**Kick-off: ignition timing gauge**

Engine mechanics need to find top dead centre and set the firing point by piston travel. We will make them a mechanical dial indicator gauge that mounts in the spark-plug hole: 8,000 a year, sold under several labels.

**Fit**
- Plug hole M14 x 1.25, threaded 12.7 mm deep. Cooling fins may rise 35 mm above the plug seat, leaving 22 mm clear.
- The measuring tip must be settable to stand 29 to 35 mm beyond the end of the plug thread.
- The indicator must also fit the trade's holders (8 mm h6 mounting, ISO 463) and take M2.5 x 0.45 contact points.
- The whole gauge lies in a tool-case pocket 175 x 65 x 30 mm. The indicator without its plug-hole mounting weighs 150 g at most.

**Reading**
- Range 10 mm, read to 0.01 mm by eye, with divisions at least 1.2 mm apart. Whole millimetres are counted.
- True within 0.02 mm over the range, and within 0.01 mm when the piston reverses.
- Zero can be set at any point and locked. Two readings can be flagged on the face.
- Firing points lie up to 5 mm before top dead centre.

**Use**
- The engine is turned by hand, with the plug hole anywhere from upright to level. Trapped air must not disturb the reading.
- Force on the piston 0.4 to 1.5 N over the whole range.
- A 100 N push by hand on the tip does no harm.
- Oily, dusty workshops, 0 to 40 °C.

**Maker**
We are a general instrument maker: presswork, casting, plastics and metal-powder moulding, machining, grinding, gear hobbing down to module 0.3, sheet cutting, heat treatment, plating, painting and bench assembly. Outside suppliers cover springs, seals, fasteners, forgings and electronics.

## Design

**Reaching the piston**

The tip has to be settable over 6 mm, and the piston then moves up to 5 mm from top dead centre. An indicator fixed in its adapter would need 11 mm of stroke for a 10 mm range. So I let the indicator slide: its 8 mm stem runs in an 8.03 mm reamed bore in the adapter, and an M5 side screw holds it. The stem can be drawn up 9 mm. Pushed home, it stops on a shoulder in the bore with the bezel still 0.4 mm above the adapter. The 67 mm probe then stands 36 mm beyond the plug thread, and 27 mm with the stem drawn up; a 62 mm probe would reach only 31 mm.

The fins set the adapter's shape. An 18 mm barrel passes through the 22 mm gap, and the 19 mm hexagon starts 43 mm above the plug seat, clear of 35 mm fins. Free-cutting brass suits all the turning, reaming and threading, and does not rust.

Trapped air acts on the 4 mm spindle. At 1 bar it would lift with 1.3 N, more than the measuring force over nearly all of the stroke. A 2.5 mm vent in the barrel lets it out. If 0.1 bar remains, it lifts with 0.13 N and leaves a level gauge 0.38 N at the start, under the 0.4 N needed, so the pressure left must be worked out and the vent sized to it.

**One turn per millimetre**

A hundred divisions at 1.2 mm need a circle at least 38 mm across. I put the ticks' outer ends on 48.2 mm, which spaces them 1.5 mm apart, and one turn of the long hand is 1 mm. A rack driving the hand's pinion directly would need a pinion 0.32 mm across, so there must be an intermediate wheel.

The rack is cut in the spindle at module 0.3, our finest hob, and turns an 11-tooth pinion. That pinion carries a 114-tooth wheel, which drives the 11-leaf centre pinion. One turn is π x 0.3 x 11 x 11/114 = 1.00035 mm, an error of 0.0035 mm over the range. With 113 teeth it would be nearly 0.1 mm.

The second stage cannot also be module 0.3. Its wheel would be 34.8 mm across and reach 36 mm from the dial's centre, outside a 65 mm head. At module 0.16 the wheel is 18.6 mm across. Teeth that fine are beyond our hobs, so the wheels are blanked from 0.4 mm hard brass, teeth and bore in one stroke, and the centre pinion is moulded from stainless powder, hardened, and ground on its pivots.

**Reversal**

Top dead centre is where the hand turns back, so lost motion matters most there. The rack mesh has 0.05 mm of backlash and the next mesh adds about 0.01 mm at the spindle: six divisions in all. Closer gears would still leave some, and would bind on dirt. Instead, a 110-tooth take-up wheel meshes with the centre pinion under a hairspring. The bronze strip, 0.1 x 0.5 mm and about 200 mm long, gives 0.14 N mm per turn. Wound one turn at rest, it never goes slack, and every mesh stays on one flank. The same wheel turns once in 10 mm, so its arbor carries the short hand that counts millimetres.

**Spindle, force and knocks**

The hardened spindle is 3.97 mm across, in two 4 mm bronze bushes spaced 76 mm over their outer ends. A pin in its side runs in a slotted guide and keeps the rack facing its pinion. A stretched spring pulls on the same pin: 24 coils of 0.2 mm wire, 2.6 mm outside, about 0.05 N/mm. Free, it is 9.7 mm long inside its hooks, with 0.08 N of initial tension. With the spindle at rest it is drawn out by 6.8 mm and pulls 0.08 + 6.8 x 0.05 = 0.42 N, and the hairspring adds 0.09 N. A level gauge therefore starts at 0.51 N; with a spring 0.2 N weaker it would start at 0.31 N, under the 0.4 N needed.

The stroke is 10.5 mm. Inward, the probe's 5.2 mm collar lands on the lower bush, so a 100 N push goes into the stem and not through the gears. The contact ring outside the bush's chamfer is 4.6 mm², so it sees 22 MPa. As a free column 67 mm long, the 4 mm brass probe would buckle near 700 N. Outward, an O-ring under the top knob takes the knock.

The side screw, tightened to 2.9 N m, presses with about 2.9 kN. The stem is therefore hardened stainless, and the lower bush lies below the screw in every setting.

**Setting zero**

Turning the whole head would not move the zero, so the scale turns. Bezel, crystal and outer dial are keyed by a peg on the crystal. The bezel runs on the case's spigot and catches on a greased O-ring, which seals, gives a steady drag and lets the bezel be prised off. A clamp screw pulls a small shoe onto the bezel's plain rim, so it locks anywhere. At 0.2 N m the M3 screw pulls 330 N and the toe presses with about 160 N. With friction of 0.15 on both faces of the rim, that holds over 1 N m. Two split spring rings with pointers, in the bezel's front groove, flag the two readings.

**Case and processes**

The case is a turned ring with a 6.5 mm wall, thick enough for the stem's press fit and the screws. It holds about 11 cm³: 30 g in aluminium, 93 g in brass. Brass would break the mass limit, so it is aluminium, anodised.

At 8,000 a year, round pieces are turned from bar or tube, with shafts hardened and ground. Plates, guide, shoe, hands and back are stamped, which asks for round corners and holes clear of bends. The crystal is moulded acrylic with draft and rounded corners. The dials are cut from 0.8 mm aluminium, with ticks engraved and filled black. The M2 and M5 screws, O-rings and the hairspring's stud are bought.

**Assembly**

1. Press in stem and bushes, ream the bushes in line, and press in the spring post.
2. Fit the spindle, its pin, the buffer and knob, then the return spring and guide.
3. Build the movement aside between its two plates, with inner dial, dial spring, outer dial and hands.
4. Wind the hairspring by ten turns of the long hand and swing the movement into mesh in its recess. The 2.4 mm holes round its M2 screws let the pinion move about 0.09 mm either way to set the rack's mesh.
5. Push on the bezel with crystal and markers, then fit shoe, clamp screw, back, probe and adapter.

**Check against the brief**

- Plug hole and fins: met. M14 x 1.25, 12 mm nose, 18 mm barrel.
- Tip reach: met. It sets from 27 to 36 mm. The 67 mm probe bends a quarter more under a slanting piston crown than a 62 mm one would.
- 8 mm h6 mounting: met where the stem is clamped, to be tested on its first 4.5 mm. These are ground to 7.98 mm because the bush swells them, and may end just under the lower limit. They must instead be ground to 8 mm h6 after the bush is pressed in.
- Contact thread: met, M2.5 x 0.45.
- Pocket: met, 161 x 57 x 25.8 mm over knob, bezel and hexagon.
- Mass: about 132 g without the probe and 140 g with it, estimated; to be weighed.
- Range, divisions and counter: met. 10.5 mm stroke; ticks 1.3 mm apart even at their inner ends.
- True within 0.02 mm: to be tested. Gearing takes 0.0035 mm of it. The rack pinion turns nearly once over the range, so its run-out shows in full and must be given a limit.
- Reversal within 0.01 mm: to be tested, with nothing in hand. The 0.03 mm bush play may show as 0.005 to 0.01 mm when a side load on the probe reverses. That alone can use up the limit, and on a crown slanting by 5° the tip's 0.09 mm swing adds 0.008 mm, so the bushes must fit closer.
- Zero, lock and flags: met by layout; drag and holding torque to be tested.
- 5 mm firing distance: met within the stroke.
- Trapped air: to be tested with the vent.
- Force: to be tested; 0.51 to 1.13 N level and 0.69 to 1.31 N upright before friction, estimated.
- 100 N push: to be tested. Along the axis, collar and probe hold by the working above, but only press fits hold the lower bush and the stem in place. Their grip, and the bending at the probe's 1.87 mm thread neck under a slanting push, have still to be worked out.
- Oil, dust and 0 to 40 °C: to be tested. Crystal, O-ring and back close the head, but the spindle's bushes have no seal; if dirt gets in, they need a wiper.
- Several labels: open. The dials carry only ticks and the counter's ring; figures and each label's name aren't in the model yet.

design.py (build123d, millimetres) builds the pieces and their assembly, and ends with product, the parts list, where each made piece names the folder of its shop programs. Its other words: bodies: what moves as one, the first standing still; joins: how the copies of a body hold; joints: a tree, each at 0 in the pose drawn; stops: copies that meet at the end of a range; couples: gears, screws, belts and cables; springs: their two ends; order: each copy with the way it comes from, and how far; show: about six seconds of the product at work; stands: false if it is held, hung or bolted down; mounted: what a wall, door or bench holds; yearly: how many are made in a year; spec: the ratings, loads, sizes and flows of such a product; turn: leaves its place by turning; tolerances: datums, sizes and fits that matter, by piece.

FILE: design.py
"""Ignition timing gauge: a 10 mm dial indicator, read to 0.01 mm, in a spark-plug adapter."""
from math import acos, atan, ceil, cos, degrees, hypot, pi, radians, sin, sqrt, tan

from build123d import *


# Heights above the probe's tip, and how the settings stand
CENTRE, NOSE_Z = 127.5, 36
ADAPTER_TURN, SCALE_TURN, MARKER_TURNS = -4, 164, (168, 156)
LONG_TURN, SHORT_TURN = 142, 86

# Adapter
PLUG_D, PLUG_PITCH, NOSE_L = 14, 1.25, 12  # spark-plug thread of ISO 1919
NECK_D, NECK_L = 12.2, 1.3
BARREL_D, ADAPTER_L = 18, 62.5
HEX_AF, HEX_D, HEX_Z, HEX_CHAMFER = 19, 21.5, 55, 0.8
SEAT_D, SEAT_DRILL, SEAT_L, PASSAGE_D = 8.03, 7.8, 20.8, 6  # takes the 8 mm stem of ISO 463, and stops it before the bezel lands
SIDE_D, SIDE_PITCH, SIDE_L = 5, 0.8, 12
VENT_D, VENT_Z = 2.5, 22  # lets out the air that would lift the probe off the piston

# The other sizes lie in the head: x right and y up from the dial's centre, z forward from the spindle's axis.
TIGHT, PLAY = 0.03, 0.1  # interference of the bushes, pins and pillars, and end play
SCREW_D, SCREW_PITCH, SCREW_HOLE, SCREW_L, LONG_SCREW_L = 2, 0.4, 2.2, 4, 12

# Spindle, and what guides and returns it
PROBE_D, KNOB_D, KNOB_H, KNOB_RIBS, KNOB_CHAMFER = 4, 7, 6.5, 20, 0.4
SPINDLE_D, STROKE = 3.97, 10.5
STOP_D, STOP_L, BUFFER_D, BUFFER_CORD = 5.2, 2, 3.8, 1  # the probe's collar and an O-ring under the knob end the stroke
POINT_D, POINT_PITCH, POINT_L = 2.5, 0.45, 5  # contact-point thread of ISO 463, at both ends
STEM_D, STEM_BORE, STEM_END, STEM_HOLE, NOSE_D = 8, 4.5, -50, 7.97, 7.98  # 8 h6 of ISO 463
BUSH_D, BUSH_BORE, BUSH_L = 6, 4, 4.5  # clear of the rack and of the side screw in every setting
PIN_HOLE, PIN_DEPTH, PIN_L, PIN_Y, PIN_OUT, DRIFT_D = 2, 3, 2.8, -5, 3, 1.2  # guide pin
SPRING_X, SPRING_D, SPRING_WIRE = 7.5, 2.6, 0.2  # return spring
POST_IN, POST_OUT, POST_HEAD_D, POST_HEAD_L = 5, 1.4, 2.8, 0.6  # spring post
HOOK_D, HOOK_W, FLANGE_D, FLANGE_Z = 1.4, 0.8, 3.5, 1.4  # groove and flange of both pins
GUIDE_X, GUIDE_Z, GUIDE_TOP, GUIDE_W, GUIDE_T = 9.5, -3.4, 2.4, 17.5, 0.8
FOOT_X, FOOT_W, SLOT_L, SLOT_W, GUIDE_SCREWS = 23.4, 12.8, 14.6, 2.1, [(21, -4), (21, 4)]

# Case and back
CASE_D, CASE_BACK = 52, -6
CASE_BORE, RECESS_D, SPIGOT_D, SHOULDER_Z, PLATE_Z, BACK_T = 39, 47.15, 50.44, 4.9, 7, 1
SEAL_D, SEAL_CORD, GLAND_Z, GLAND_W = 49, 1, 6.2, 1.3  # O-ring and its gland
SCREW_R, BACK_ANGLES = 21.5, (55, 145, 235, 325)
PLATE_ANGLES, SETTING_HOLE = (70, 190, 310), 2.4  # the movement turns in its recess to set the rack's mesh
POCKET_X, POCKET_W, HEAD_W, NOOK_W, NOOK_Z = 24.5, 13.2, 4.6, 4.4, 2.6

# Bezel and its clamp
BEZEL_D, BEZEL_FACE_D, BEZEL_BORE, BEZEL_FRONT = 57, 55, 52.4, 15
COLLAR_D, KNURL_ZS, BEZEL_RIBS = 55, (7.8, 13.7), 176
JOURNAL_D, CATCH_D, CATCH_Z, GROOVE_D, GROOVE_Z, GROOVE_W = 50.5, 50.85, 6.55, 52.8, 13.5, 0.9
KEY_X, KEY_D, KEY_L, KEY_HOLE = -25.3, 1.7, 0.7, 1.8  # a peg of the crystal lies half in the bezel and half in the scale
CLAMP_ANGLE, CLAMP_Z = 50, 2.5
CLAMP_HEAD_D, CLAMP_HEAD_H, CLAMP_CONE, CLAMP_RIBS = 9, 4, 1.3, 22
CLAMP_D, CLAMP_PITCH, CLAMP_L = 3, 0.5, 7
SHOE_T, SHOE_R, SHOE_W, SHOE_HOLE, TOE_X = 0.8, 1.2, 5.6, 3.2, -5
HEEL_X, HEEL_W, HEEL_L, SOCKET_D, SOCKET_L = 4.8, 3.6, 2.25, 3.9, 0.7

# Crystal and markers
CRYSTAL_D, CRYSTAL_BORE, CRYSTAL_T, CRYSTAL_H, CRYSTAL_RISE = 52.35, 48.7, 1.1, 2.8, 0.6
BEAD_D, GATE_X = 52.88, 25.9
MARKER_R, MARKER_TIP, MARKER_W = 24.6, 20.5, 2
MARKER_T, MARKER_GRIP, SPLIT_ANGLE, SPLIT_W = 0.4, 0.2, 30, 3

# Dials and hands
DIAL_Z, SCALE_BORE, INNER_D = 10.3, 32, 31.4
DIAL_T, SCALE_D, INNER_HOLE = 0.8, 50.25, 3
BOW_D, BOW_BORE, BOW_T = 50, 46, 0.3  # dial spring
TICK_R, TICK_SHORT, TICK_LONG = 24.1, 2.3, 3.2
COUNTER_ANGLE, COUNTER_R, COUNTER_TICK = 109, 5, 0.9
TICK_W, TICK_DEPTH = 0.25, 0.3  # two laser lines wide
HAND_T, SHORT_Z, LONG_Z = 0.2, 10.1, 11.3
LONG_HAND = [(-9, 0, 0.2), (-7.9, 1, 0.2), (-6.2, 0.6, 2), (0, 0.55, 0), (23.7, TICK_W / 2, 0.1)]  # tail to tip: x, half width, corner radius
SHORT_HAND = [(-3.3, 0, 0.2), (-2.6, 0.5, 0.2), (-1, 0.35, 0), (1, 0.32, 0), (4.9, TICK_W / 2, 0.1)]
LONG_HUB, SHORT_HUB = (3.8, 0.6), (2.5, 0.45)  # flange: across, thick
HUB_BORE, SLEEVE_D, RIM_D, RIM_T = 0.81, 1.6, 2.4, 0.25

# Train, all straight teeth: rack to 11, then 114 : 11 turns the long hand once in 1 mm, and 11 : 110 drives the counter
PRESSURE, BACKLASH = 20, 0.025
RACK_MODULE, RACK_PINION_TEETH, SHIFT, RACK_PINION_D = 0.3, 11, 0.4, 4
RACK_LINE, RACK_GAPS = 1.68, range(-12, 2)
MODULE, WHEEL_TEETH, PINION_TEETH, TAKE_UP_TEETH = 0.16, 114, 11, 110
WHEEL_Z, WHEEL_T, WHEEL_BORE, ARBOR_D, COLLAR_T = 5.8, 0.4, 3, 2.02, 0.3
WINDOWS, WINDOW_R, WINDOW_D = 6, 5.2, 4
PIVOT_D, PIVOT_L, PIVOT_HOLE, SHOULDER_D, SINK_D = 0.82, 1.3, 0.85, 1.3, 2.2

# Plates and hairspring
PLATE_D, PLATE_T, UPPER_T, UPPER_RIM = 47, 2, 1, 3
PILLAR_R, PILLAR_D, PILLAR_H, TENON_D = 16, 4.5, 3, 3
BRIDGE_X, BRIDGE_Z, BRIDGE_W, BRIDGE_PLAY, RISER_Y, EYE_D = -7.4, -2.3, 5, 0.3, -5, 3.8
COLLET_D, COLLET_BORE, COLLET_RIM, STUD_D, STUD_L, STUD_Z = 4, 2, 3.5, 2, 4, 1.4
HAIR_T, HAIR_W, HAIR_Z, HAIR_WRAP, HAIR_EYE, SEAM = 0.1, 0.5, 4.9, 150, 180, 0.02
HAIR_R, HAIR_HALVES, HAIR_GROWTH = 2.4, 14, (1.07, 1.12)  # the coils lie wider on the side where winding gathers them


def polar(r, angle):
    return r * cos(radians(angle)), r * sin(radians(angle))


SIDE_Z = (HEX_Z + ADAPTER_L) / 2
PIN_D = PIN_HOLE + TIGHT
SPINDLE_ENDS = (STEM_END - STROKE, CASE_D / 2 + BUFFER_CORD)
PROBE_L = CENTRE + SPINDLE_ENDS[0]
STEM_L = -STEM_END - CASE_BORE / 2
POST = (SPRING_X, -sqrt(SCREW_R**2 - SPRING_X**2))
SPRING_L = PIN_Y - POST[1] - PIN_HOLE
PLATE_FRONT = PLATE_Z + PLATE_T
BEZEL_GROOVES = [(GROOVE_D, GROOVE_Z), (GROOVE_D, DIAL_Z), (CATCH_D, CATCH_Z)]  # for the markers, the crystal and the O-ring
BOW_RISE = DIAL_Z - DIAL_T - PLATE_FRONT - BOW_T
BOW_R = BOW_D**2 / (8 * BOW_RISE)
RACK_PITCH = pi * RACK_MODULE
MESH, COUNTER_MESH = (MODULE * (teeth + PINION_TEETH) / 2 for teeth in (WHEEL_TEETH, TAKE_UP_TEETH))
DRIVE_ANGLE = -degrees(acos(-(RACK_LINE + RACK_MODULE * (RACK_PINION_TEETH / 2 + SHIFT)) / MESH))
DRIVE, COUNTER = polar(MESH, DRIVE_ANGLE), polar(COUNTER_MESH, COUNTER_ANGLE)
PIVOTS = [(0, 0), COUNTER, DRIVE]
PILLARS = [polar(PILLAR_R, angle) for angle in (45, 180, 315)]
BACK_SCREWS, PLATE_SCREWS = ([polar(SCREW_R, a) for a in angles] for angles in (BACK_ANGLES, PLATE_ANGLES))
UPPER_Z, HEAD_Z = PLATE_Z - PILLAR_H - UPPER_T, PLATE_FRONT - LONG_SCREW_L
ARBOR_FRONT, ARBOR_BACK, RACK_PINION_BACK = PLATE_Z - PLAY, PLATE_Z - PILLAR_H + PLAY, BRIDGE_Z + COLLAR_T
COLLET_Z = ARBOR_BACK + COLLAR_T
WRAP_R, EYE_R = ((d + HAIR_T) / 2 + SEAM for d in (COLLET_D, STUD_D))
HAIR_RADII = [HAIR_R * HAIR_GROWTH[0] ** ((k + 1) // 2) * HAIR_GROWTH[1] ** (k // 2) for k in range(HAIR_HALVES)]
STUD = (COUNTER[0] + WRAP_R + 2 * (sum(HAIR_RADII[1::2]) - sum(HAIR_RADII[::2])) + EYE_R, COUNTER[1])
UP = (Align.CENTER, Align.CENTER, Align.MIN)


def rod(d, z0, z1, mode=Mode.ADD):
    """A round step of the part being built, along Z."""
    with Locations((0, 0, z0)):
        Cylinder(d / 2, z1 - z0, align=UP, mode=mode)


def rims(part, d, *heights):
    """The part's circles of that diameter at those heights."""
    circles = part.edges().filter_by(GeomType.CIRCLE)
    return [e for e in circles if abs(2 * e.radius - d) < 1e-4 and any(abs(e.arc_center.Z - z) < 1e-4 for z in heights)]


def drilled(d, depth):
    """A blind hole down from z = 0, with the drill's point."""
    with BuildPart() as hole:
        rod(d, -depth, 0)
        with Locations(Location((0, 0, -depth), (180, 0, 0))):
            Cone(d / 2, 0, 0.3 * d, align=UP)
    return hole.part


def tapped(d, pitch, depth):
    """A blind thread down from z = 0, drilled three pitches deeper."""
    with BuildPart() as hole:
        add(drilled(d - pitch, depth + 3 * pitch))
        rod(d, -depth, 0)
    return hole.part


def threaded_end(part, d, pitch, length):
    """Below z = 0, with its relief and lead."""
    rod(d - 1.4 * pitch, -NECK_L, 0)
    rod(d, -length, -NECK_L)
    chamfer(rims(part, d, -length), 0.7 * pitch)


def ribbed(d, ribs):
    """The corners of a straight knurl with grooves of 90 degrees; a rib stands on +X."""
    root = d / 2 - 0.35 * pi * d / ribs
    return [polar(r, (k + share) * 360 / ribs) for k in range(ribs) for r, share in ((d / 2, -0.15), (d / 2, 0.15), (root, 0.5))]


def knurl(d, ribs):
    """Cuts the whole part to the knurled section."""
    with BuildSketch() as section:
        Polygon(*ribbed(d, ribs), align=None)
    extrude(section.sketch, d, both=True, mode=Mode.INTERSECT)


def gear(module, count, z0, z1, shift=0, d=None):
    """Involute teeth, radial below the base circle; one of them points along +X."""
    pressure, tip = radians(PRESSURE), (d or module * (count + 2)) / 2
    base, root = module * count / 2 * cos(pressure), module * (count / 2 - 1.25 + shift)
    half = (pi / 2 + 2 * shift * tan(pressure) - BACKLASH / module) / count + tan(pressure) - pressure
    first, last = (sqrt(max(r / base, 1) ** 2 - 1) for r in (root, tip))
    steps = 2 * ceil(4 * (last - first))
    rolls = [first + (last - first) * k / steps for k in range(steps + 1)]
    flank = [(base * hypot(1, roll), degrees(half - roll + atan(roll))) for roll in rolls]
    foot = flank[0][1]
    with BuildSketch(Plane.XY.offset(z0)) as outline:
        with BuildLine(mode=Mode.PRIVATE) as tooth:
            for side in (-1, 1):
                points = [polar(r, side * angle) for r, angle in flank]
                for k in range(0, steps, 2):
                    ThreePointArc(points[k:k + 3])
                if root < base:
                    Line(polar(root, side * foot), points[0])
            CenterArc((0, 0), tip, -flank[-1][1], 2 * flank[-1][1])
            CenterArc((0, 0), root, foot, 360 / count - 2 * foot)
        make_face([edge.rotate(Axis.Z, 360 * k / count) for k in range(count) for edge in tooth.edges()])
    extrude(outline.sketch, z1 - z0, dir=(0, 0, 1))


def rounded(*corners):
    """A flat outline from corners (x, y, radius)."""
    with BuildSketch() as outline:
        Polygon(*[c[:2] for c in corners], align=None)
        for x, y, r in corners:
            if r:
                fillet(outline.vertices().sort_by_distance((x, y, 0))[0], r)
    return outline.sketch


def mirrored(side):
    """A flat outline about the X axis, from the corners of one side."""
    return rounded(*[(x, -y, r) for x, y, r in side if y], *side[::-1])


def bent(plane, points, thickness, radius):
    """The section of a bent strip whose middle runs through points."""
    with BuildSketch(plane) as section:
        with BuildLine():
            FilletPolyline(*points, radius=radius + thickness / 2)
        trace(line_width=thickness)
    return section.sketch


def make_adapter():
    face = HEX_AF / 2 - 0.2
    with BuildPart() as adapter:
        with BuildSketch(Plane.XZ):
            Polygon((0, HEX_Z), (face, HEX_Z), (HEX_D / 2, HEX_Z + HEX_CHAMFER), (HEX_D / 2, ADAPTER_L - HEX_CHAMFER),
                    (face, ADAPTER_L), (0, ADAPTER_L), align=None)
        revolve(axis=Axis.Z)
        with BuildSketch():
            RegularPolygon(HEX_AF / 2, 6, major_radius=False, rotation=30)
        extrude(amount=ADAPTER_L, mode=Mode.INTERSECT)
        rod(BARREL_D, NOSE_L, HEX_Z)
        rod(NECK_D, NOSE_L - NECK_L, NOSE_L)
        rod(PLUG_D, 0, NOSE_L - NECK_L)
        chamfer(rims(adapter, PLUG_D, 0), (PLUG_D - NECK_D) / 2)
        chamfer(rims(adapter, BARREL_D, NOSE_L), 0.3)
        rod(PASSAGE_D, 0, ADAPTER_L, Mode.SUBTRACT)
        with Locations((0, 0, ADAPTER_L)):
            add(drilled(SEAT_DRILL, SEAT_L + 0.5), mode=Mode.SUBTRACT)
        rod(SEAT_D, ADAPTER_L - SEAT_L, ADAPTER_L, Mode.SUBTRACT)
        chamfer(rims(adapter, SEAT_D, ADAPTER_L), 0.4)
        with Locations(Plane.YZ * Pos(0, SIDE_Z, HEX_AF / 2)):
            CounterSinkHole(SIDE_D / 2, SIDE_D / 2 + 0.3, HEX_AF / 2, 90)
        with Locations(Pos(0, 0, VENT_Z) * Rot(X=-90)):
            rod(VENT_D, 0, BARREL_D, Mode.SUBTRACT)
    return adapter.part


def make_side_screw(flats=8, corners=9.24, height=3.5):
    with BuildPart() as screw:
        rod(corners, 0, height)
        chamfer(rims(screw, corners, height), 0.6)
        with BuildSketch():
            RegularPolygon(flats / 2, 6, major_radius=False)
        extrude(amount=height, mode=Mode.INTERSECT)
        rod(SIDE_D, -SIDE_L, 0)
        chamfer(rims(screw, SIDE_D, -SIDE_L), 0.6)
    return screw.part


def make_screw(length=SCREW_L, head=4, height=1.6):
    with BuildPart() as screw:
        rod(head, 0, height)
        fillet(rims(screw, head, height), 0.9)
        rod(SCREW_D, -length, 0)
        chamfer(rims(screw, SCREW_D, -length), 0.24)
        with Locations(Pos(0, 0, height), Pos(0, 0, height) * Rot(Z=90)):
            Box(2, 0.5, 2, mode=Mode.SUBTRACT)
    return screw.part


def make_stud():
    with BuildPart() as pin:
        rod(STUD_D, 0, STUD_L)
        chamfer(rims(pin, STUD_D, 0, STUD_L), 0.2)
    return pin.part


def make_o_ring(bore, cord):
    with BuildPart() as ring:
        Torus((bore + cord) / 2, cord / 2)
    return ring.part


def make_probe():
    with BuildPart() as probe:
        rod(STOP_D, 0, STOP_L)
        rod(PROBE_D, STOP_L, PROBE_L - PROBE_D / 2)
        with Locations((0, 0, PROBE_L - PROBE_D / 2)):
            Sphere(PROBE_D / 2)
        threaded_end(probe, POINT_D, POINT_PITCH, POINT_L)
    return probe.part


def make_top_knob():
    with BuildPart() as knob:
        rod(KNOB_D, 0, KNOB_H)
        chamfer(rims(knob, KNOB_D, 0, KNOB_H), KNOB_CHAMFER)
        threaded_end(knob, POINT_D, POINT_PITCH, POINT_L)
        knurl(KNOB_D, KNOB_RIBS)
    return knob.part


def make_spindle():
    """Upright, with z = 0 at the dial's centre; the rack faces -X. The pin enters from +X only, and a drift drives it out again."""
    low, high = SPINDLE_ENDS
    gap = [(depth - RACK_LINE, (RACK_PITCH / 2 + BACKLASH) / 2 - depth * tan(radians(PRESSURE))) for depth in (-1.1 * RACK_MODULE, 1.25 * RACK_MODULE)]
    with BuildPart() as spindle:
        rod(SPINDLE_D, low, high)
        chamfer(rims(spindle, SPINDLE_D, low, high), 0.2)
        with Locations(Location((0, 0, low), (180, 0, 0)), Pos(0, 0, high)):
            add(tapped(POINT_D, POINT_PITCH, POINT_L + 1), mode=Mode.SUBTRACT)
        with Locations(Plane.YZ * Pos(0, PIN_Y, SPINDLE_D / 2)):
            add(drilled(PIN_HOLE, PIN_DEPTH), mode=Mode.SUBTRACT)
            Hole(DRIFT_D / 2)
        with BuildSketch(Plane.XZ):
            with Locations(*[(0, DRIVE[1] + k * RACK_PITCH) for k in RACK_GAPS]):
                Polygon(*[(x, -y) for x, y in gap], *gap[::-1], align=None)
        extrude(amount=SPINDLE_D, both=True, mode=Mode.SUBTRACT)
    return spindle.part


def make_stem(nose_d=NOSE_D):
    """Its nose is ground under size, since the bush swells it."""
    with BuildPart() as stem:
        rod(nose_d, 0, BUSH_L)
        rod(STEM_D, BUSH_L, STEM_L)
        rod(STEM_BORE, 0, STEM_L, Mode.SUBTRACT)
        rod(BUSH_D, 0, BUSH_L + 1, Mode.SUBTRACT)
        chamfer(rims(stem, nose_d, 0) + rims(stem, STEM_D, STEM_L), 0.4)
    return stem.part


def make_bush():
    with BuildPart() as bush:
        rod(BUSH_D + TIGHT, 0, BUSH_L)
        rod(BUSH_BORE, 0, BUSH_L, Mode.SUBTRACT)
        chamfer(rims(bush, BUSH_D + TIGHT, 0, BUSH_L) + rims(bush, BUSH_BORE, 0, BUSH_L), 0.3)
    return bush.part


def make_return_spring():
    """Drawn stretched between its pins. Free, it is close-wound and 9.7 mm long inside its hooks, with 0.08 N of initial tension."""
    with BuildPart() as spring:
        rod(SPRING_D, 0, SPRING_L)
        rod(SPRING_D - 2 * SPRING_WIRE, 0, SPRING_L, Mode.SUBTRACT)
    return spring.part


def grooved_pin(outward, seat, inward):
    """The spring's hook lies in the groove at z = 0. A hollow punch presses on the flange, past the groove, until it seats."""
    with BuildPart() as pin:
        rod(PIN_HOLE, -outward, -HOOK_W / 2)
        rod(HOOK_D, -HOOK_W / 2, HOOK_W / 2)
        rod(PIN_HOLE, HOOK_W / 2, FLANGE_Z)
        rod(FLANGE_D, FLANGE_Z, seat)
        rod(PIN_D, seat, inward)
        chamfer(rims(pin, PIN_D, inward), 0.3)
    return pin.part


def make_guide_pin():
    """Knurled where it lies in the hard spindle, and drawn plain there"""
    seat = SPRING_X - SPINDLE_D / 2
    return grooved_pin(PIN_OUT, seat, seat + PIN_L)


def make_spring_post():
    with BuildPart() as post:
        add(grooved_pin(POST_OUT, NOOK_Z, POST_IN))
        rod(POST_HEAD_D, -POST_OUT - POST_HEAD_L, -POST_OUT)
    return post.part


def make_guide():
    """The slot keeps the rack facing its pinion; the pin meets neither of its ends."""
    middle, foot_z = GUIDE_X + GUIDE_T / 2, GUIDE_Z - GUIDE_T / 2
    side = [(GUIDE_X - 1, GUIDE_W / 2, 0), (GUIDE_X + 4, GUIDE_W / 2, 1), (GUIDE_X + 6, FOOT_W / 2, 1), (FOOT_X, FOOT_W / 2, 2.2)]
    with BuildPart() as guide:
        extrude(bent(Plane.XZ, [(middle, GUIDE_TOP), (middle, foot_z), (FOOT_X, foot_z)], GUIDE_T, GUIDE_T), GUIDE_W / 2, both=True)
        extrude(mirrored(side), -CASE_BACK, both=True, mode=Mode.INTERSECT)
        fillet(guide.edges().filter_by(Axis.X).group_by(Axis.Z)[-1], 1)
        with BuildSketch(Plane.YZ.offset(middle)):
            SlotOverall(SLOT_L, SLOT_W)
        extrude(amount=GUIDE_T, both=True, mode=Mode.SUBTRACT)
        with Locations(*GUIDE_SCREWS):
            Hole(SCREW_HOLE / 2)
    return guide.part


def case_pockets():
    """What is milled in the case from behind: outline, and z of the floor."""
    with BuildSketch() as seat:
        with Locations((POCKET_X, 0)):
            RectangleRounded(10, POCKET_W, 2.5, align=(Align.MAX, Align.CENTER))
    with BuildSketch() as heads:
        with Locations(*[Pos(*p) * Rot(Z=a) * Pos(-2.5, 0) for p, a in zip(PLATE_SCREWS, PLATE_ANGLES)]):
            SlotCenterToCenter(5, HEAD_W)
    with BuildSketch() as nook:
        with Locations((POST[0], POST[1] + 3)):
            SlotCenterToCenter(6, NOOK_W, 90)
    return {"seat of the guide": (seat.sketch, GUIDE_Z), "seats of the screw heads": (heads.sketch, HEAD_Z), "nook of the spring": (nook.sketch, NOOK_Z)}

def make_case():
    """The bezel turns on the anodised spigot, on a land each side of the greased O-ring. The recess centres the movement."""
    with BuildPart() as case:
        rod(CASE_D, CASE_BACK, SHOULDER_Z)
        rod(SPIGOT_D, SHOULDER_Z, GLAND_Z)
        rod(SEAL_D, GLAND_Z, GLAND_Z + GLAND_W)
        rod(SPIGOT_D, GLAND_Z + GLAND_W, PLATE_FRONT)
        rod(CASE_BORE, CASE_BACK, PLATE_Z, Mode.SUBTRACT)
        rod(RECESS_D, PLATE_Z, PLATE_FRONT, Mode.SUBTRACT)
        chamfer(rims(case, SPIGOT_D, PLATE_FRONT), 0.2)
        chamfer(rims(case, CASE_D, CASE_BACK), 0.3)
        for outline, floor in case_pockets().values():
            extrude(Pos(0, 0, floor) * outline, floor - CASE_BACK, dir=(0, 0, -1), mode=Mode.SUBTRACT)
        with Locations(*PLATE_SCREWS):
            Hole(SETTING_HOLE / 2)
        with Locations(POST):
            Hole(PIN_HOLE / 2)
        for spots, z in ((BACK_SCREWS, CASE_BACK), (GUIDE_SCREWS, GUIDE_Z)):
            with Locations(*[Location((*p, z), (180, 0, 0)) for p in spots]):
                add(tapped(SCREW_D, SCREW_PITCH, SCREW_L), mode=Mode.SUBTRACT)
        for d, angle, z in ((STEM_HOLE, -90, 0), (BUSH_D, 90, 0), (CLAMP_D, CLAMP_ANGLE, CLAMP_Z)):
            with Locations(Pos(0, 0, z) * Rot(Z=angle) * Rot(Y=90)):
                rod(d, 0, CASE_D, Mode.SUBTRACT)
        with Locations(Pos(*polar(CASE_D / 2, CLAMP_ANGLE), CLAMP_Z - HEEL_X) * Rot(Z=CLAMP_ANGLE) * Rot(Y=90)):
            add(drilled(SOCKET_D, SOCKET_L), mode=Mode.SUBTRACT)
    return case.part


def make_back():
    with BuildPart() as back:
        rod(CASE_D, 0, BACK_T)
        with Locations(*BACK_SCREWS):
            Hole(SCREW_HOLE / 2 + 0.1)
    return back.part


def make_base_plate():
    """The sinks hold the pivots' oil, and keep the inner dial's adhesive film away from them."""
    with BuildPart() as plate:
        rod(PLATE_D, 0, PLATE_T)
        for spots, d in ((PILLARS, TENON_D), (PLATE_SCREWS, SCREW_D)):
            with Locations(*spots):
                Hole(d / 2)
        with Locations(*[(*p, PLATE_T) for p in PIVOTS]):
            CounterSinkHole(PIVOT_HOLE / 2, SINK_D / 2, PLATE_T, 90)
    return plate.part


def make_pillar():
    """One tenon is pressed into the base plate, and the other locates the upper plate."""
    tight, free, low, high = TENON_D + TIGHT, TENON_D - 0.03, 0.2 - UPPER_T, PILLAR_H + PLATE_T
    with BuildPart() as pillar:
        rod(free, low, 0)
        rod(PILLAR_D, 0, PILLAR_H)
        rod(tight, PILLAR_H, high)
        chamfer(rims(pillar, tight, high) + rims(pillar, free, low), 0.15)
        Hole(SCREW_D / 2)
    return pillar.part


def make_upper_plate():
    """Its bridge steps back past the spindle to carry the rack pinion."""
    (x, y), rim, corner = PILLARS[0], UPPER_RIM, UPPER_RIM - 0.1
    edge, riser, bridge = RISER_Y + UPPER_T + 1, RISER_Y - UPPER_T / 2, BRIDGE_Z - UPPER_Z - UPPER_T / 2
    with BuildPart() as plate:
        extrude(rounded((x + rim, y + rim, corner), (x - rim / 2, y + rim, rim), (COUNTER[0] - 2, COUNTER[1] + rim, rim),
                        (-PILLAR_R - rim, 2, corner), (-PILLAR_R - rim, edge, corner),
                        (x - rim, edge, 2), (x - rim, -y - rim, corner), (x + rim, -y - rim, corner)), UPPER_T)
        path = [(edge, UPPER_T / 2), (riser, UPPER_T / 2), (riser, bridge), (DRIVE[1] - EYE_D / 2, bridge)]
        extrude(bent(Plane.YZ.offset(BRIDGE_X), path, UPPER_T, UPPER_T), BRIDGE_W, dir=(1, 0, 0))
        with Locations((*DRIVE, bridge)):
            Cylinder(EYE_D / 2, UPPER_T)
        for spots, d in ((PIVOTS, PIVOT_HOLE), (PILLARS, TENON_D), ([STUD], STUD_D - TIGHT)):
            with Locations(*spots):
                Hole(d / 2)
    return plate.part


def pivots(part, shoulder, end):
    """An arbor's rear pivot behind its shoulder, and its front pivot up to end."""
    rod(PIVOT_D, shoulder - PIVOT_L, end)
    chamfer(rims(part, PIVOT_D, shoulder - PIVOT_L, end), 0.15)


def make_rack_pinion():
    """The collet is pressed up to the ends of its teeth."""
    with BuildPart() as pinion:
        gear(RACK_MODULE, RACK_PINION_TEETH, RACK_PINION_BACK, COLLET_Z, SHIFT, RACK_PINION_D)
        rod(ARBOR_D, BRIDGE_Z, PLATE_Z - BRIDGE_PLAY)
        chamfer(rims(pinion, ARBOR_D, PLATE_Z - BRIDGE_PLAY), COLLAR_T)
        pivots(pinion, BRIDGE_Z, ARBOR_FRONT + PIVOT_L)
    return pinion.part


def make_centre_pinion():
    with BuildPart() as pinion:
        gear(MODULE, PINION_TEETH, COLLET_Z, ARBOR_FRONT - PLAY)
        rod(SHOULDER_D, ARBOR_BACK, ARBOR_FRONT)
        pivots(pinion, ARBOR_BACK, LONG_Z + HAND_T + LONG_HUB[1])
    return pinion.part


def make_take_up_arbor():
    with BuildPart() as arbor:
        rod(WHEEL_BORE, ARBOR_BACK, COLLET_Z)
        rod(ARBOR_D, COLLET_Z, ARBOR_FRONT)
        chamfer(rims(arbor, ARBOR_D, ARBOR_FRONT), COLLAR_T)
        pivots(arbor, ARBOR_BACK, SHORT_Z + HAND_T + SHORT_HUB[1])
    return arbor.part


def make_wheel():
    """Its windows lighten it, and tell it from the take-up wheel."""
    with BuildPart() as wheel:
        gear(MODULE, WHEEL_TEETH, 0, WHEEL_T)
        Hole(WHEEL_BORE / 2)
        with PolarLocations(WINDOW_R, WINDOWS):
            Hole(WINDOW_D / 2)
    return wheel.part


def make_take_up_wheel():
    with BuildPart() as wheel:
        gear(MODULE, TAKE_UP_TEETH, 0, WHEEL_T)
        Hole(WHEEL_BORE / 2)
    return wheel.part


def make_collet(staked=True):
    return hub(COLLET_D, WHEEL_Z - COLLET_Z, staked, WHEEL_T, COLLET_BORE, WHEEL_BORE, COLLET_RIM)


def make_hairspring():
    """It keeps every mesh on one flank: a wrap round the collet, half coils that grow clockwise, and an eye round the stud."""
    with BuildPart() as spring:
        with BuildLine() as path:
            last = CenterArc((0, 0), WRAP_R, HAIR_WRAP, -HAIR_WRAP)
            for r in HAIR_RADII:
                last = JernArc(last @ 1, last % 1, r, -180)
            JernArc(last @ 1, last % 1, EYE_R, HAIR_EYE)
        with BuildSketch():
            trace(path.line, HAIR_T)
        extrude(amount=HAIR_W / 2, both=True)
    return spring.part


def make_bezel():
    """Its rear groove catches on the case's O-ring, so that it prises off with crystal and markers."""
    back = SHOULDER_Z + PLAY
    with BuildPart() as bezel:
        with BuildSketch(Plane.XZ):
            Polygon((0, KNURL_ZS[0]), (BEZEL_D / 2, KNURL_ZS[0]), (BEZEL_D / 2, KNURL_ZS[1]), (BEZEL_FACE_D / 2, BEZEL_FRONT), (0, BEZEL_FRONT), align=None)
        revolve(axis=Axis.Z)
        rod(COLLAR_D, back, KNURL_ZS[0])
        for d, z in ((JOURNAL_D, back), (BEZEL_BORE, DIAL_Z)):
            rod(d, z, BEZEL_FRONT, Mode.SUBTRACT)
        for d, z in BEZEL_GROOVES:
            rod(d, z, z + GROOVE_W, Mode.SUBTRACT)
        chamfer(rims(bezel, JOURNAL_D, back), 0.4)
        with Locations((KEY_X, 0, DIAL_Z)):
            add(drilled(KEY_HOLE, DIAL_T), mode=Mode.SUBTRACT)
        knurl(BEZEL_D, BEZEL_RIBS)
    return bezel.part


def make_crystal():
    """Its bead snaps tight into the bezel, and its rim seats on the step there; the gate lies on a flat of the bead."""
    outer, inner, top, draft = CRYSTAL_D / 2, CRYSTAL_BORE / 2, CRYSTAL_H + CRYSTAL_RISE, 0.1
    crown, nook = (outer - draft, CRYSTAL_H), (inner - draft, CRYSTAL_H - CRYSTAL_T)
    with BuildPart() as crystal:
        with BuildSketch(Plane.XZ) as section:
            with BuildLine():
                TangentArc((0, top), crown, tangent=(1, 0))
                Polyline(crown, (outer, GROOVE_W), (BEAD_D / 2, GROOVE_W), (BEAD_D / 2, GROOVE_W - 0.2), (outer, 0), (inner, 0), nook)
                TangentArc((0, top - CRYSTAL_T), nook, tangent=(1, 0))
                Line((0, top - CRYSTAL_T), (0, top))
            make_face()
            fillet([section.vertices().sort_by_distance((*p, 0))[0] for p in (crown, nook)], 0.5)
        revolve(axis=Axis.Z)
        split(bisect_by=Plane.YZ.offset(GATE_X), keep=Keep.BOTTOM)
        with Locations((KEY_X, 0)):
            rod(KEY_D, -KEY_L, 0)
    return crystal.part


def make_dial_spring():
    """A bowed ring on the case's rim: it holds the scale against the crystal, and when free keeps it below the long hand."""
    with BuildPart() as spring:
        rod(BOW_D, -1, 1)
        Hole(BOW_BORE / 2)
        with BuildSketch(Plane.XZ):
            with Locations((0, BOW_RISE - BOW_R)):
                Circle(BOW_R + BOW_T)
                Circle(BOW_R, mode=Mode.SUBTRACT)
        extrude(amount=BOW_D, both=True, mode=Mode.INTERSECT)
    return spring.part


def make_marker():
    """A split ring, larger than the groove that it presses into."""
    with BuildPart() as marker:
        with BuildSketch():
            Circle(GROOVE_D / 2 + MARKER_GRIP)
            Circle(MARKER_R, mode=Mode.SUBTRACT)
            add(mirrored([(MARKER_TIP - 0.15, 0, 0.3), (MARKER_TIP + 1.2, MARKER_W / 2, 2), (MARKER_R + 1, MARKER_W / 2, 0)]))
            with PolarLocations(MARKER_R, 1, SPLIT_ANGLE):
                Rectangle(6, SPLIT_W, mode=Mode.SUBTRACT)
        extrude(amount=MARKER_T)
    return marker.part


def scale_ticks():
    """Each hundredth of a millimetre, as (angle, inner radius, outer radius)."""
    return [(3.6 * k, TICK_R - (TICK_SHORT if k % 5 else TICK_LONG), TICK_R) for k in range(100)]


def counter_ticks():
    """Each millimetre."""
    return [(90 + 36 * k, COUNTER_R - COUNTER_TICK, COUNTER_R) for k in range(10)]


def engraved(ticks):
    with BuildSketch() as marks:
        for length in {r1 - r0 for _, r0, r1 in ticks}:
            with Locations(*[Rot(Z=a) * Pos((r0 + r1) / 2, 0) for a, r0, r1 in ticks if r1 - r0 == length]):
                Rectangle(length, TICK_W)
    return marks.sketch


def make_outer_dial():
    with BuildPart() as dial:
        rod(SCALE_D, -DIAL_T, 0)
        Hole(SCALE_BORE / 2)
        with Locations((KEY_X, 0)):
            Hole(KEY_HOLE / 2)
        extrude(engraved(scale_ticks()), -TICK_DEPTH, mode=Mode.SUBTRACT)
    return dial.part


def make_inner_dial():
    with BuildPart() as dial:
        rod(INNER_D, -DIAL_T, 0)
        with Locations((0, 0), COUNTER):
            Hole(INNER_HOLE / 2)
        with BuildSketch():
            with Locations(COUNTER):
                Circle(COUNTER_R + TICK_W / 2)
                Circle(COUNTER_R - TICK_W / 2, mode=Mode.SUBTRACT)
                add(engraved(counter_ticks()))
        extrude(amount=-TICK_DEPTH, mode=Mode.SUBTRACT)
    return dial.part


def hand(side, boss_d):
    with BuildPart() as blade:
        with BuildSketch():
            add(mirrored(side))
            Circle(boss_d / 2)
            Circle(SLEEVE_D / 2, mode=Mode.SUBTRACT)
        extrude(amount=HAND_T)
    return blade.part


def make_long_hand():
    return hand(LONG_HAND, LONG_HUB[0])


def make_short_hand():
    return hand(SHORT_HAND, SHORT_HUB[0] + 0.2)


def hub(flange_d, flange_t, staked, grip=HAND_T, bore=HUB_BORE, sleeve_d=SLEEVE_D, rim_d=RIM_D):
    """The sleeve passes through a hand or wheel, and is staked over behind it, on a pin that sizes its bore."""
    with BuildPart() as part:
        rod(flange_d, grip, grip + flange_t)
        chamfer(rims(part, flange_d, grip + flange_t), 0.2)
        rod(sleeve_d, 0, grip)
        if staked:
            rod(rim_d, -RIM_T, 0)
        else:
            rod(sleeve_d, -RIM_T * (rim_d**2 - bore**2) / (sleeve_d**2 - bore**2), 0)
        Hole(bore / 2)
    return part.part


def make_long_hub(staked=True):
    return hub(*LONG_HUB, staked)


def make_short_hub(staked=True):
    return hub(*SHORT_HUB, staked)


def make_clamp_screw():
    with BuildPart() as screw:
        rod(CLAMP_HEAD_D, 0, CLAMP_HEAD_H)
        chamfer(rims(screw, CLAMP_HEAD_D, 0), KNOB_CHAMFER)
        with Locations((0, 0, CLAMP_HEAD_H)):
            Cone(CLAMP_HEAD_D / 2, 0.2, CLAMP_CONE, align=UP)
        threaded_end(screw, CLAMP_D, CLAMP_PITCH, CLAMP_L)
        knurl(CLAMP_HEAD_D, CLAMP_RIBS)
    return screw.part


def shoe_outline(end):
    return mirrored([(TOE_X, SHOE_W / 2, 1), (1.2, SHOE_W / 2, 2), (2.8, HEEL_W / 2, 0.5), (end, HEEL_W / 2, 0)])


def heel_point():
    """It fits the cone at the foot of a drilled hole."""
    return mirrored([(0, HEEL_W / 2, 0), (0.6, HEEL_W / 2 - 1, 0)])


def make_clamp_shoe():
    """The toe lies on the bezel's collar. The heel stands in a socket of the case, so that the screw can't turn the shoe."""
    with BuildPart() as shoe:
        extrude(bent(Plane.XZ, [(TOE_X, SHOE_T / 2), (HEEL_X, SHOE_T / 2), (HEEL_X, -HEEL_L)], SHOE_T, SHOE_R), SHOE_W, both=True)
        extrude(shoe_outline(HEEL_X + SHOE_T), SHOE_W, both=True, mode=Mode.INTERSECT)
        extrude(Pos(HEEL_X, 0, -HEEL_L) * Rot(Y=90) * heel_point(), SHOE_T / 2, both=True)
        Hole(SHOE_HOLE / 2)
    return shoe.part


HEAD = Pos(0, 0, CENTRE) * Rot(X=90)
ADAPTER = Pos(0, 0, NOSE_Z) * Rot(Z=ADAPTER_TURN)
SIDE = ADAPTER * Pos(STEM_D / 2 + SIDE_L, 0, SIDE_Z) * Rot(Y=90)
SHOE = HEAD * Pos(0, 0, CLAMP_Z) * Rot(Z=CLAMP_ANGLE) * Pos(COLLAR_D / 2, 0) * Rot(Y=90)
SHORT_SCREWS = ((PILLARS, UPPER_Z), (GUIDE_SCREWS, GUIDE_Z - GUIDE_T), (BACK_SCREWS, CASE_BACK - BACK_T))


def front(z, at=(0, 0), turn=0):
    return HEAD * Pos(*at, z) * Rot(Z=turn)


def behind(z, at):
    return front(z, at) * Rot(X=180)


def meshed(angle, teeth):
    """How a wheel at that angle from the centre is turned, to mesh with the centre pinion."""
    return angle + 180 + (180 + angle * PINION_TEETH) / teeth


if __name__ == "__main__":
    screw, long_screw = make_screw(), make_screw(LONG_SCREW_L)
    bush, pillar, collet, marker = make_bush(), make_pillar(), make_collet(), make_marker()

    assembly = Compound(children=[
        ADAPTER * make_adapter(),  # Adapter-1
        SIDE * make_side_screw(),  # Side screw-1
        HEAD * make_case(),  # Case-1
        Pos(0, 0, CENTRE + STEM_END) * make_stem(),  # Stem-1
        *[Pos(0, 0, CENTRE + y) * bush for y in (STEM_END, CASE_D / 2 - BUSH_L)],  # Bush
        Pos(0, 0, CENTRE) * make_spindle(),  # Spindle-1
        Pos(0, 0, PROBE_L) * Rot(X=180) * make_probe(),  # Probe-1
        Pos(0, 0, CENTRE + SPINDLE_ENDS[1]) * make_top_knob(),  # Top knob-1
        Pos(0, 0, CENTRE + (CASE_D + BUFFER_CORD) / 2) * make_o_ring(BUFFER_D, BUFFER_CORD),  # Buffer-1
        front(0, (SPRING_X, PIN_Y)) * Rot(Y=-90) * make_guide_pin(),  # Guide pin-1
        front(0, POST) * make_spring_post(),  # Spring post-1
        Pos(SPRING_X, 0, CENTRE + POST[1] + PIN_HOLE / 2) * make_return_spring(),  # Return spring-1
        HEAD * make_guide(),  # Guide-1
        front(PLATE_Z) * make_base_plate(),  # Base plate-1
        *[front(PLATE_Z - PILLAR_H, p) * pillar for p in PILLARS],  # Pillar
        front(STUD_Z, STUD) * make_stud(),  # Stud-1
        front(UPPER_Z) * make_upper_plate(),  # Upper plate-1
        front(0, DRIVE) * make_rack_pinion(),  # Rack pinion-1
        front(0) * make_centre_pinion(),  # Centre pinion-1
        front(0, COUNTER) * make_take_up_arbor(),  # Take-up arbor-1
        front(WHEEL_Z, DRIVE, meshed(DRIVE_ANGLE, WHEEL_TEETH)) * make_wheel(),  # Wheel-1
        front(WHEEL_Z, COUNTER, meshed(COUNTER_ANGLE, TAKE_UP_TEETH)) * make_take_up_wheel(),  # Take-up wheel-1
        *[behind(WHEEL_Z + WHEEL_T, p) * collet for p in (DRIVE, COUNTER)],  # Collet
        front(HAIR_Z, COUNTER) * make_hairspring(),  # Hairspring-1
        front(GLAND_Z + GLAND_W - SEAL_CORD / 2) * make_o_ring(SEAL_D, SEAL_CORD),  # Bezel seal-1
        front(0, turn=SCALE_TURN) * make_bezel(),  # Bezel-1
        front(PLATE_FRONT + DIAL_T) * make_inner_dial(),  # Inner dial-1
        front(PLATE_FRONT) * make_dial_spring(),  # Dial spring-1
        front(DIAL_Z, turn=SCALE_TURN) * make_outer_dial(),  # Outer dial-1
        front(SHORT_Z, COUNTER, SHORT_TURN) * make_short_hand(),  # Short hand-1
        front(SHORT_Z, COUNTER) * make_short_hub(),  # Short hub-1
        front(LONG_Z, turn=LONG_TURN) * make_long_hand(),  # Long hand-1
        front(LONG_Z) * make_long_hub(),  # Long hub-1
        front(DIAL_Z, turn=SCALE_TURN) * make_crystal(),  # Crystal-1
        *[front(GROOVE_Z + 0.03 + k * (MARKER_T + 0.04), turn=a) * marker for k, a in enumerate(MARKER_TURNS)],  # Marker
        SHOE * make_clamp_shoe(),  # Clamp shoe-1
        SHOE * Pos(0, 0, SHOE_T) * make_clamp_screw(),  # Clamp screw-1
        front(CASE_BACK - BACK_T) * make_back(),  # Back-1
        *[behind(z, p) * screw for spots, z in SHORT_SCREWS for p in spots],  # Screw
        *[behind(HEAD_Z, p) * long_screw for p in PLATE_SCREWS],  # Movement screw
    ])


def spot(z, at=(0, 0)):
    return list(front(z, at).position)


def made(name, material, finish, **more):
    return {name: {"folder": name.lower().replace(" ", "_").replace("-", "_"), "material": material, "finish": finish, **more}}


def thread(male, d, pitch, start, end):
    return {"male": male, "d": d, "pitch": pitch, "from": start, "to": end}


def copies(name, first, last):
    return [f"{name}-{k}" for k in range(first, last + 1)]


def put(way, travel, *names):
    return {"put": list(names), "from": way, "travel": travel}


def joint(name, kind, on, moves, at, axis, **more):
    return {"name": name, "type": kind, "on": on, "moves": moves, "at": list(at), "axis": axis, **more}


FRONT, REAR, ABOVE, BELOW = [0, -1, 0], [0, 1, 0], [0, 0, 1], [0, 0, -1]
SIDE_WAY, CLAMP_WAY = list(SIDE.z_axis.direction), list(SHOE.z_axis.direction)
POINT_THREAD = [thread(True, POINT_D, POINT_PITCH, [0, 0, -NECK_L], [0, 0, -POINT_L])]
POINT_HOLES = [thread(False, POINT_D, POINT_PITCH, [0, 0, z], [0, 0, z + way * (POINT_L + 1)]) for z, way in zip(SPINDLE_ENDS, (1, -1))]
CLAMP_HOLE = [thread(False, CLAMP_D, CLAMP_PITCH, *[[*polar(d / 2, CLAMP_ANGLE), CLAMP_Z] for d in (CASE_D, CASE_BORE)])]

product = {
    "name": "Ignition timing gauge: dial indicator in a spark-plug adapter",
    "yearly": 8000,
    "pieces": {
        **made("Adapter", "brass C360", "brass", threads=[thread(True, PLUG_D, PLUG_PITCH, [0, 0, 0], [0, 0, NOSE_L - NECK_L])]),
        **made("Probe", "brass C360", "brass", threads=POINT_THREAD),
        **made("Case", "aluminium 6061-T6", "aluminium", threads=CLAMP_HOLE),
        **made("Stem", "stainless steel 420", "stainless steel"),
        **made("Bush", "phosphor bronze", "bronze"),
        **made("Spindle", "stainless steel 420", "stainless steel", threads=POINT_HOLES),
        **made("Top knob", "brass C360", "nickel", threads=POINT_THREAD),
        **made("Guide pin", "stainless steel 303", "stainless steel"),
        **made("Spring post", "brass C360", "brass"),
        **made("Return spring", "spring steel", "steel"),
        **made("Guide", "brass C260", "brass"),
        **made("Base plate", "brass C260", "brass"),
        **made("Pillar", "brass C360", "brass"),
        **made("Upper plate", "brass C260", "brass"),
        **made("Rack pinion", "stainless steel 420", "stainless steel"),
        **made("Centre pinion", "stainless steel 420", "stainless steel"),
        **made("Take-up arbor", "stainless steel 420", "stainless steel"),
        **made("Wheel", "brass C260", "brass"),
        **made("Take-up wheel", "brass C260", "brass"),
        **made("Collet", "brass C260", "brass", set=True),
        **made("Hairspring", "phosphor bronze", "bronze", flexible=True),
        **made("Bezel", "aluminium 6063-T6", "polished aluminium"),
        **made("Inner dial", "aluminium 5052-H32", "white paint"),
        **made("Outer dial", "aluminium 5052-H32", "white paint"),
        **made("Dial spring", "stainless spring steel 301", "stainless steel", flexible=True),
        **made("Short hand", "spring steel", "blackened steel"),
        **made("Long hand", "spring steel", "blackened steel"),
        **made("Short hub", "brass C260", "nickel", set=True),
        **made("Long hub", "brass C260", "nickel", set=True),
        **made("Crystal", "acrylic", "clear"),
        **made("Marker", "spring steel", "blackened steel", flexible=True),
        **made("Clamp shoe", "stainless steel 420", "stainless steel"),
        **made("Clamp screw", "brass C360", "nickel", threads=[thread(True, CLAMP_D, CLAMP_PITCH, [0, 0, -NECK_L], [0, 0, -CLAMP_L])]),
        **made("Back", "steel DC01", "nickel"),
        "Side screw": {"bought": f"ISO4017 M{SIDE_D}x{SIDE_L}", "finish": "zinc steel"},
        "Screw": {"bought": f"ISO7045 M{SCREW_D}x{SCREW_L}"},
        "Movement screw": {"bought": f"ISO7045 M{SCREW_D}x{LONG_SCREW_L}"},
        "Stud": {"bought": f"ISO2338 {STUD_D}x{STUD_L}"},
        "Bezel seal": {"bought": f"ORING {SEAL_D}x{SEAL_CORD}", "material": "rubber NBR"},
        "Buffer": {"bought": f"ORING {BUFFER_D}x{BUFFER_CORD}", "material": "rubber NBR"},
    },
    "bodies": {
        "adapter": ["Adapter-1"],
        "side screw": ["Side screw-1"],
        "head": ["Case-1", "Stem-1", "Spring post-1", "Return spring-1", "Guide-1", "Base plate-1", "Stud-1", "Upper plate-1",
                 "Bezel seal-1", "Inner dial-1", "Clamp shoe-1", "Back-1",
                 *copies("Bush", 1, 2), *copies("Pillar", 1, 3), *copies("Screw", 1, 9), *copies("Movement screw", 1, 3)],
        "spindle": ["Spindle-1", "Probe-1", "Top knob-1", "Buffer-1", "Guide pin-1"],
        "rack pinion": ["Rack pinion-1", "Collet-1", "Wheel-1"],
        "pointer": ["Centre pinion-1", "Long hub-1", "Long hand-1"],
        "counter": ["Take-up arbor-1", "Collet-2", "Take-up wheel-1", "Hairspring-1", "Short hub-1", "Short hand-1"],
        "clamp screw": ["Clamp screw-1"],
        "bezel": ["Bezel-1", "Dial spring-1", "Outer dial-1", "Crystal-1"],
        "rear marker": ["Marker-1"],
        "front marker": ["Marker-2"],
    },
    "joins": [
        *[[name, "Case-1", "press"] for name in ("Stem-1", "Bush-2", "Spring post-1")],
        *[[name, "Base plate-1", "press"] for name in copies("Pillar", 1, 3)],
        *[["Take-up arbor-1", name, "press"] for name in ("Collet-2", "Short hub-1")],
        ["Rack pinion-1", "Collet-1", "press"], ["Centre pinion-1", "Long hub-1", "press"],
        ["Bush-1", "Stem-1", "press"], ["Guide pin-1", "Spindle-1", "press"], ["Stud-1", "Upper plate-1", "press"],
        ["Collet-1", "Wheel-1", "stake"], ["Collet-2", "Take-up wheel-1", "stake"],
        ["Short hub-1", "Short hand-1", "stake"], ["Long hub-1", "Long hand-1", "stake"],
        ["Hairspring-1", "Collet-2", "solder"],  # its eye is soldered on the stud too, which anchors it to the head
        ["Inner dial-1", "Base plate-1", "glue"], ["Crystal-1", "Bezel-1", "snap"],
    ],
    "joints": [
        joint("side screw", "screw", "adapter", "side screw", SIDE.position, SIDE_WAY, pitch=SIDE_PITCH, range=[0, 7 * 360], comes_out=True),
        joint("depth", "turn-slide", "adapter", "head", [0, 0, NOSE_Z + SIDE_Z], ABOVE, range={"slide": [-0.1, 9], "turn": [-180, 180]},
              comes_out=True, after={"side screw": 180}, holds_by=["Side screw-1", "Stem-1"]),
        joint("lift", "slide", "head", "spindle", spot(0), ABOVE, range=[0, STROKE]),
        *[joint(name, "hinge", "head", name, spot(WHEEL_Z, at), FRONT) for name, at in zip(("pointer", "counter", "rack pinion"), PIVOTS)],
        joint("clamp", "screw", "head", "clamp screw", SHOE.position, CLAMP_WAY, pitch=CLAMP_PITCH, range=[0, 9.5 * 360], comes_out=True),
        joint("zero", "hinge", "head", "bezel", spot(PLATE_Z), FRONT, after={"clamp": 180}, holds_by=["Clamp shoe-1", "Bezel-1"]),
        joint("rear marker", "hinge", "bezel", "rear marker", spot(GROOVE_Z), FRONT, holds_by=["Marker-1", "Bezel-1"]),
        joint("front marker", "hinge", "bezel", "front marker", spot(GROOVE_Z), FRONT, holds_by=["Marker-2", "Bezel-1"]),
    ],
    "stops": [
        {"joint": "depth.slide", "at": -0.1, "between": ["Stem-1", "Adapter-1"]},
        {"joint": "lift", "at": 0, "between": ["Buffer-1", "Bush-2"]},
        {"joint": "lift", "at": STROKE, "between": ["Probe-1", "Bush-1"]},
    ],
    "couples": [
        {"follows": "rack pinion", "drive": "lift", "ratio": 360 / (RACK_PITCH * RACK_PINION_TEETH), "between": ["Rack pinion-1", "Spindle-1"]},
        {"follows": "pointer", "drive": "rack pinion", "ratio": -WHEEL_TEETH / PINION_TEETH, "between": ["Centre pinion-1", "Wheel-1"]},
        {"follows": "counter", "drive": "pointer", "ratio": -PINION_TEETH / TAKE_UP_TEETH, "between": ["Take-up wheel-1", "Centre pinion-1"]},
    ],
    "springs": [
        {"copy": "Return spring-1", "from": ["head", spot(0, (SPRING_X, POST[1] + PIN_HOLE / 2))], "to": ["spindle", spot(0, (SPRING_X, PIN_Y - PIN_HOLE / 2))]},
        {"copy": "Hairspring-1", "from": ["head", spot(HAIR_Z, (STUD[0] + EYE_R, STUD[1]))], "to": ["counter", spot(HAIR_Z, (COUNTER[0], COUNTER[1] + WRAP_R))]},
    ],
    "order": [
        {"put": ["Case-1"]},
        {"group": "stem", "steps": [{"put": ["Stem-1"]}, put(BELOW, 10, "Bush-1")]},
        # Both bushes are reamed in line once they are home
        put(BELOW, 10, "@stem"), put(ABOVE, 10, "Bush-2"), put(REAR, 15, "Spring post-1"), put(ABOVE, 95, "Spindle-1"),
        # The pin is pressed straight in from the open back, and the spindle then turned a quarter turn
        {"put": ["Guide pin-1"], "path": [[4, 0, 0], [0, 12, 0]]},
        put(ABOVE, 5, "Buffer-1"), put(ABOVE, 12, "Top knob-1"), put(REAR, 12, "Return spring-1"),
        {"put": ["Guide-1"], "path": [[1.05, 0, 0], [0, 12, 0]]},
        put(REAR, 10, *copies("Screw", 4, 5)), put(FRONT, 5, "Bezel seal-1"),
        {"group": "drive", "steps": [{"put": ["Collet-1"]}, put(FRONT, 3, "Wheel-1"), put(REAR, 12, "Rack pinion-1")]},
        {"group": "take-up", "steps": [{"put": ["Collet-2"]}, put(FRONT, 3, "Take-up wheel-1"), put(REAR, 3, "Hairspring-1"), put(REAR, 9, "Take-up arbor-1")]},
        # The hairspring's eye is soldered on the stud, and the flux washed off, before the plate goes on the pillars
        {"group": "upper plate", "steps": [{"put": ["Upper plate-1"]}, put(REAR, 8, "Stud-1"), put(FRONT, 6, "@take-up")]},
        {"group": "short hand", "steps": [{"put": ["Short hand-1"]}, put(FRONT, 3, "Short hub-1")]},
        {"group": "long hand", "steps": [{"put": ["Long hand-1"]}, put(FRONT, 3, "Long hub-1")]},
        {"group": "movement", "steps": [
            # The self-adhesive dial goes on the bare plate, over two stepped pins in the pivot holes
            {"put": ["Base plate-1"]}, put(REAR, 8, *copies("Pillar", 1, 3)), put(FRONT, 4, "Inner dial-1"), put(REAR, 12, "Centre pinion-1"),
            put(REAR, 12, "@drive"), put(REAR, 12, "@upper plate"), put(REAR, 12, *copies("Screw", 1, 3)),
            # The hands are pressed on in a nest: its anvils back the rear pivots, and its finger sets the rack pinion's teeth to them
            put(FRONT, 8, "Dial spring-1"), put(FRONT, 12, "Outer dial-1"), put(FRONT, 16, "@short hand"), put(FRONT, 20, "@long hand")]},
        # Ten turns of the long hand wind the hairspring, and the hand is held until the pinion has swung into the rack
        {**put(FRONT, 30, "@movement"), "turn": {"at": spot(0), "axis": FRONT, "angle": -8}},
        put(REAR, 18, *copies("Movement screw", 1, 3)),
        {"group": "bezel", "steps": [{"put": ["Bezel-1"]}, put(FRONT, 10, "Crystal-1"), put(FRONT, 14, "Marker-1"), put(FRONT, 18, "Marker-2")]},
        put(FRONT, 60, "@bezel"),
        put(CLAMP_WAY, 8, "Clamp shoe-1"), put(CLAMP_WAY, 12, "Clamp screw-1"), put(REAR, 30, "Back-1"), put(REAR, 38, *copies("Screw", 6, 9)),
        put(BELOW, 10, "Probe-1"), put(BELOW, 105, "Adapter-1"), put(SIDE_WAY, 12, "Side screw-1"),
    ],
    "show": [
        {"move": {"lift": 5.4}, "seconds": 2},
        {"move": {"clamp": 180}, "seconds": 0.4},
        {"move": {"zero": LONG_TURN - SCALE_TURN - 0.4 * 360}, "seconds": 1},
        {"move": {"clamp": 0}, "seconds": 0.4},
        {"move": {"lift": 3.9}, "seconds": 1.2},
        {"move": {"lift": 0}, "seconds": 1.2},
    ],
    "stands": False,
    "mounted": ["Adapter-1"],
    "spec": {
        "size": [BEZEL_D, None, CENTRE + SPINDLE_ENDS[1] + KNOB_H],
        "mates": [["Adapter-1", f"M{PLUG_D}x{PLUG_PITCH}"]],
        "work": [{"drive": "lift", "by": "finger", "out": "pointer", "travel": 3600}],
        "loads": [{"on": "Probe-1", "newtons": 100, "way": ABOVE, "at": [0, 0, 0]},  # a hand's push against the stop
                  {"joint": "clamp", "newton_metres": 0.2}, {"joint": "side screw", "newton_metres": 2.9}],
        "flows": [{"of": "air", "bar": 0.1, "in": [(PASSAGE_D + PROBE_D) / 4, 0, NOSE_Z + 1],
                   "out": list((ADAPTER * Pos(0, BARREL_D / 2 - 1, VENT_Z)).position)}],
        "celsius": [0, 40],
    },
    "tolerances": {
        "Stem": {"features": [{"at": [STEM_D / 2, 0, STEM_L / 2], "size": "h6", "ra": 0.4}]},
        "Bush": {"features": [{"at": [(BUSH_D + TIGHT) / 2, 0, BUSH_L / 2], "size": "js7"}]},
        **{name: {"features": [{"at": [0, 0, HAND_T], "d": HUB_BORE, "size": [-0.01, 0]}]} for name in ("Long hub", "Short hub")},
        "Base plate": {"features": [{"at": [*p, PLATE_T / 2], "position": 0.05} for p in PIVOTS]},
        "Upper plate": {"features": [{"at": [*p, z - UPPER_T / 2], "position": 0.05} for p, z in zip(PIVOTS, (UPPER_T, UPPER_T, BRIDGE_Z - UPPER_Z))]},
    },
}
